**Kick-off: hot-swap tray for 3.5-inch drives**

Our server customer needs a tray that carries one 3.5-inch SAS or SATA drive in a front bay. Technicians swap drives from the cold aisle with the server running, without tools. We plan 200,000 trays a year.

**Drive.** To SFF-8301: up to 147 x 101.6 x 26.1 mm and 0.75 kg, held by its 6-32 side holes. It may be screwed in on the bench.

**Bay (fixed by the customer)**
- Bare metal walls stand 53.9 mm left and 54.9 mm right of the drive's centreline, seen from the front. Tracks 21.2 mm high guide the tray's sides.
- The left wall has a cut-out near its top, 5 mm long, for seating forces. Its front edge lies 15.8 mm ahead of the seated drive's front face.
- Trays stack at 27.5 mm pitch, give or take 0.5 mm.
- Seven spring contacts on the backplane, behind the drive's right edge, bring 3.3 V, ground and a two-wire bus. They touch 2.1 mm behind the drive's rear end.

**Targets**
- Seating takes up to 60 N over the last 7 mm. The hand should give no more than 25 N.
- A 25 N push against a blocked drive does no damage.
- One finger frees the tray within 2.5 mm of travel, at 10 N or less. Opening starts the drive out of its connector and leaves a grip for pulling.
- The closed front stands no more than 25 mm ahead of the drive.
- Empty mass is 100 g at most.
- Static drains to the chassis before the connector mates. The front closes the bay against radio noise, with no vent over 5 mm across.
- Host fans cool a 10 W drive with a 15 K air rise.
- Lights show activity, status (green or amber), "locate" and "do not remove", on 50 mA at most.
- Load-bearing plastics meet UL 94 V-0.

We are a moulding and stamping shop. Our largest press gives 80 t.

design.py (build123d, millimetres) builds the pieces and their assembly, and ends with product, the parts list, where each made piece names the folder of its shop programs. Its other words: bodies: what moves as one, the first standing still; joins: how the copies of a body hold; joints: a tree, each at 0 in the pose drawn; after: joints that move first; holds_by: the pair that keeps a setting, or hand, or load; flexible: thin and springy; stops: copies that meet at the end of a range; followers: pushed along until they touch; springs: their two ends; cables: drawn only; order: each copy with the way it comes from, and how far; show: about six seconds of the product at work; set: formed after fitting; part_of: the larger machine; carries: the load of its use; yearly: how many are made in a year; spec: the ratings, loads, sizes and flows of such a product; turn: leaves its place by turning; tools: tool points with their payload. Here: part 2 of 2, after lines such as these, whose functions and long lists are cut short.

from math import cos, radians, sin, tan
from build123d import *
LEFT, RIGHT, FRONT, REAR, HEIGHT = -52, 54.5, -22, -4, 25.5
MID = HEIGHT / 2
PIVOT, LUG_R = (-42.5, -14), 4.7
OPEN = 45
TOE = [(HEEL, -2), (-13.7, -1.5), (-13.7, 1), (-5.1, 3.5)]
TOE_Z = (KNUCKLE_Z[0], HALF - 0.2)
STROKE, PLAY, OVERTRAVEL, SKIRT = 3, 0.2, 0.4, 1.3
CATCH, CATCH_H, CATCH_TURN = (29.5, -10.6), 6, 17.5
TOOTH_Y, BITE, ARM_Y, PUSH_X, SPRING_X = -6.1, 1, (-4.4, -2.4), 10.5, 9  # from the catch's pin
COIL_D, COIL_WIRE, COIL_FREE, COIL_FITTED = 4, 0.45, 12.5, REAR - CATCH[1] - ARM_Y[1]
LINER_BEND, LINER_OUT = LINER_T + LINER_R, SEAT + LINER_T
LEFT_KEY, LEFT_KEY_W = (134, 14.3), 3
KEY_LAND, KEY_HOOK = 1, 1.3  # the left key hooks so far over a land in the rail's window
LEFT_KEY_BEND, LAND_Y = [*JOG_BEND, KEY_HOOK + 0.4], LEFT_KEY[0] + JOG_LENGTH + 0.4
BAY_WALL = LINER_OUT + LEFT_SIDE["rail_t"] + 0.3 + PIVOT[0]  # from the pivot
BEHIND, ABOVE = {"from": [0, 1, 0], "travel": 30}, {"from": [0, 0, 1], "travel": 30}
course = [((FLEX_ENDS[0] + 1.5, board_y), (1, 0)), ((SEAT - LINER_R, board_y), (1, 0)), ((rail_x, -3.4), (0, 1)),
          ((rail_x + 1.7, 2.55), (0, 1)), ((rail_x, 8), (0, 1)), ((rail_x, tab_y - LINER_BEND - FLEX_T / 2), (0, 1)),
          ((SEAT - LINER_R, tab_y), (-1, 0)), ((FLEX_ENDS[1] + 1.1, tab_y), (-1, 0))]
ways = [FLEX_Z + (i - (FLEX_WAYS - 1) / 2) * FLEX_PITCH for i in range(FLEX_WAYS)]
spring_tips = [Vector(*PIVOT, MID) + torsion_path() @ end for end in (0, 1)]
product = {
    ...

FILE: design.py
    "springs": [{"copy": "Lever spring-1", "from": ["frame", spring_tips[0]], "to": ["lever", spring_tips[1]]},
                {"copy": "Button spring-1", "from": ["frame", [CATCH[0] + SPRING_X, REAR, MID]],
                 "to": ["catch", [CATCH[0] + SPRING_X, REAR - COIL_FITTED, MID]]}],
    "cables": [{"d": 0.1, "finish": "copper", "through": [["frame", [*at, z], [*heading, 0]] for at, heading in course]} for z in ways],

    "order": [
        {"put": ["Bezel-1"]},
        {"group": "handle", "steps": [{"put": ["Lever-1"]}, {"put": ["Lever spring-1"], **BEHIND}]},
        {"put": ["@handle"], "from": [0, -1, 0], "travel": 30},
        {"put": ["Pin-1"], **ABOVE},
        {"put": ["Light guide-1", "Button-1"], **BEHIND},
        {"put": ["Catch-1"], "path": [[BITE + 0.2, 0, 0], [0, 30, 0]]},
        {"put": ["Pin-2"], **ABOVE},
        # Both ends of the cable are soldered flat on the bench, in a fixture that sets the distance from board to pad, and tested there
        {"group": "circuit", "steps": [{"put": ["Indicator board-1"]}, {"put": ["Flat cable-1"], **BEHIND}]},
        {"put": ["@circuit"], **BEHIND},
        {"put": ["Screw-1", "Screw-2"], **BEHIND},
        {"put": ["Button spring-1"], **BEHIND},
        {"put": ["EMI shield-1"], "path": [[0, 30, 0], [2, 0, 0], [0, 0, 3.1], [0, 150, 0]]},  # over the pad and along the cable
        {"put": ["Right liner-1"], "path": [[-9.5, 0, 0], [0, 170, 0]]},
        {"put": ["Screw-6", "Screw-7", "Screw-8"], **BEHIND},
        {"put": ["Contact pad-1"], **BEHIND},  # hanging on the cable until now, it is folded round the tab and pressed over the pegs
        {"put": ["Right rail-1"], "from": [1, 0, 0], "travel": 30},
        {"group": "left side", "steps": [
            {"put": ["Left liner-1"]},
            {"put": ["Left rail-1"], "turn": {"at": [-LINER_OUT - KEY_LAND, LAND_Y + KEY_HOOK / 2, LEFT_KEY[1]], "axis": [0, 0, 1], "angle": -3.5},
             "path": [[0, KEY_HOOK + 0.2, 0], [-30, 0, 0]]}]},
        {"put": ["@left side"], **BEHIND},
        {"put": ["Screw-3", "Screw-4", "Screw-5"], **BEHIND}],
    "show": [{"light": True, "seconds": 1}, {"move": {"button": STROKE}, "seconds": 0.7}, {"move": {"lever": OPEN}, "seconds": 1.3},
             {"move": {"button": 0}, "seconds": 0.7}, {"move": {"lever": 0}, "seconds": 1.8}, {"light": True, "seconds": 0.5}],
    "part_of": "server",
    # The drive's weight, on the ledges until its screws are in
    "carries": [{"on": ["Left liner-1", "Right liner-1"], "newtons": 7.5}],

    "spec": {"size": [172, 112, 28.5], "grams": 84, "volts": 3.3, "watts": 0.15,
             # A hand on the lever, and what that hand puts on the toe when the drive is blocked; mating takes 60 N
             "loads": [{"joint": "lever", "newtons": 25},
                       {"on": "Lever-1", "newtons": 155, "way": [0, 1, 0],
                        "at": [PIVOT[0] - BAY_WALL - 0.5, PIVOT[1] + TOE[1][1], MID + sum(TOE_Z) / 2]}],
             "mates": [["Right liner-1", "drive 3.5 bay"]],
             "swap": {"pull": [0, -1, 0], "grip": "Lever-1", "release": "button", "tools": False},
             "air": {"in": [0, -1, 0], "watts": 10, "rise": 15}},
}
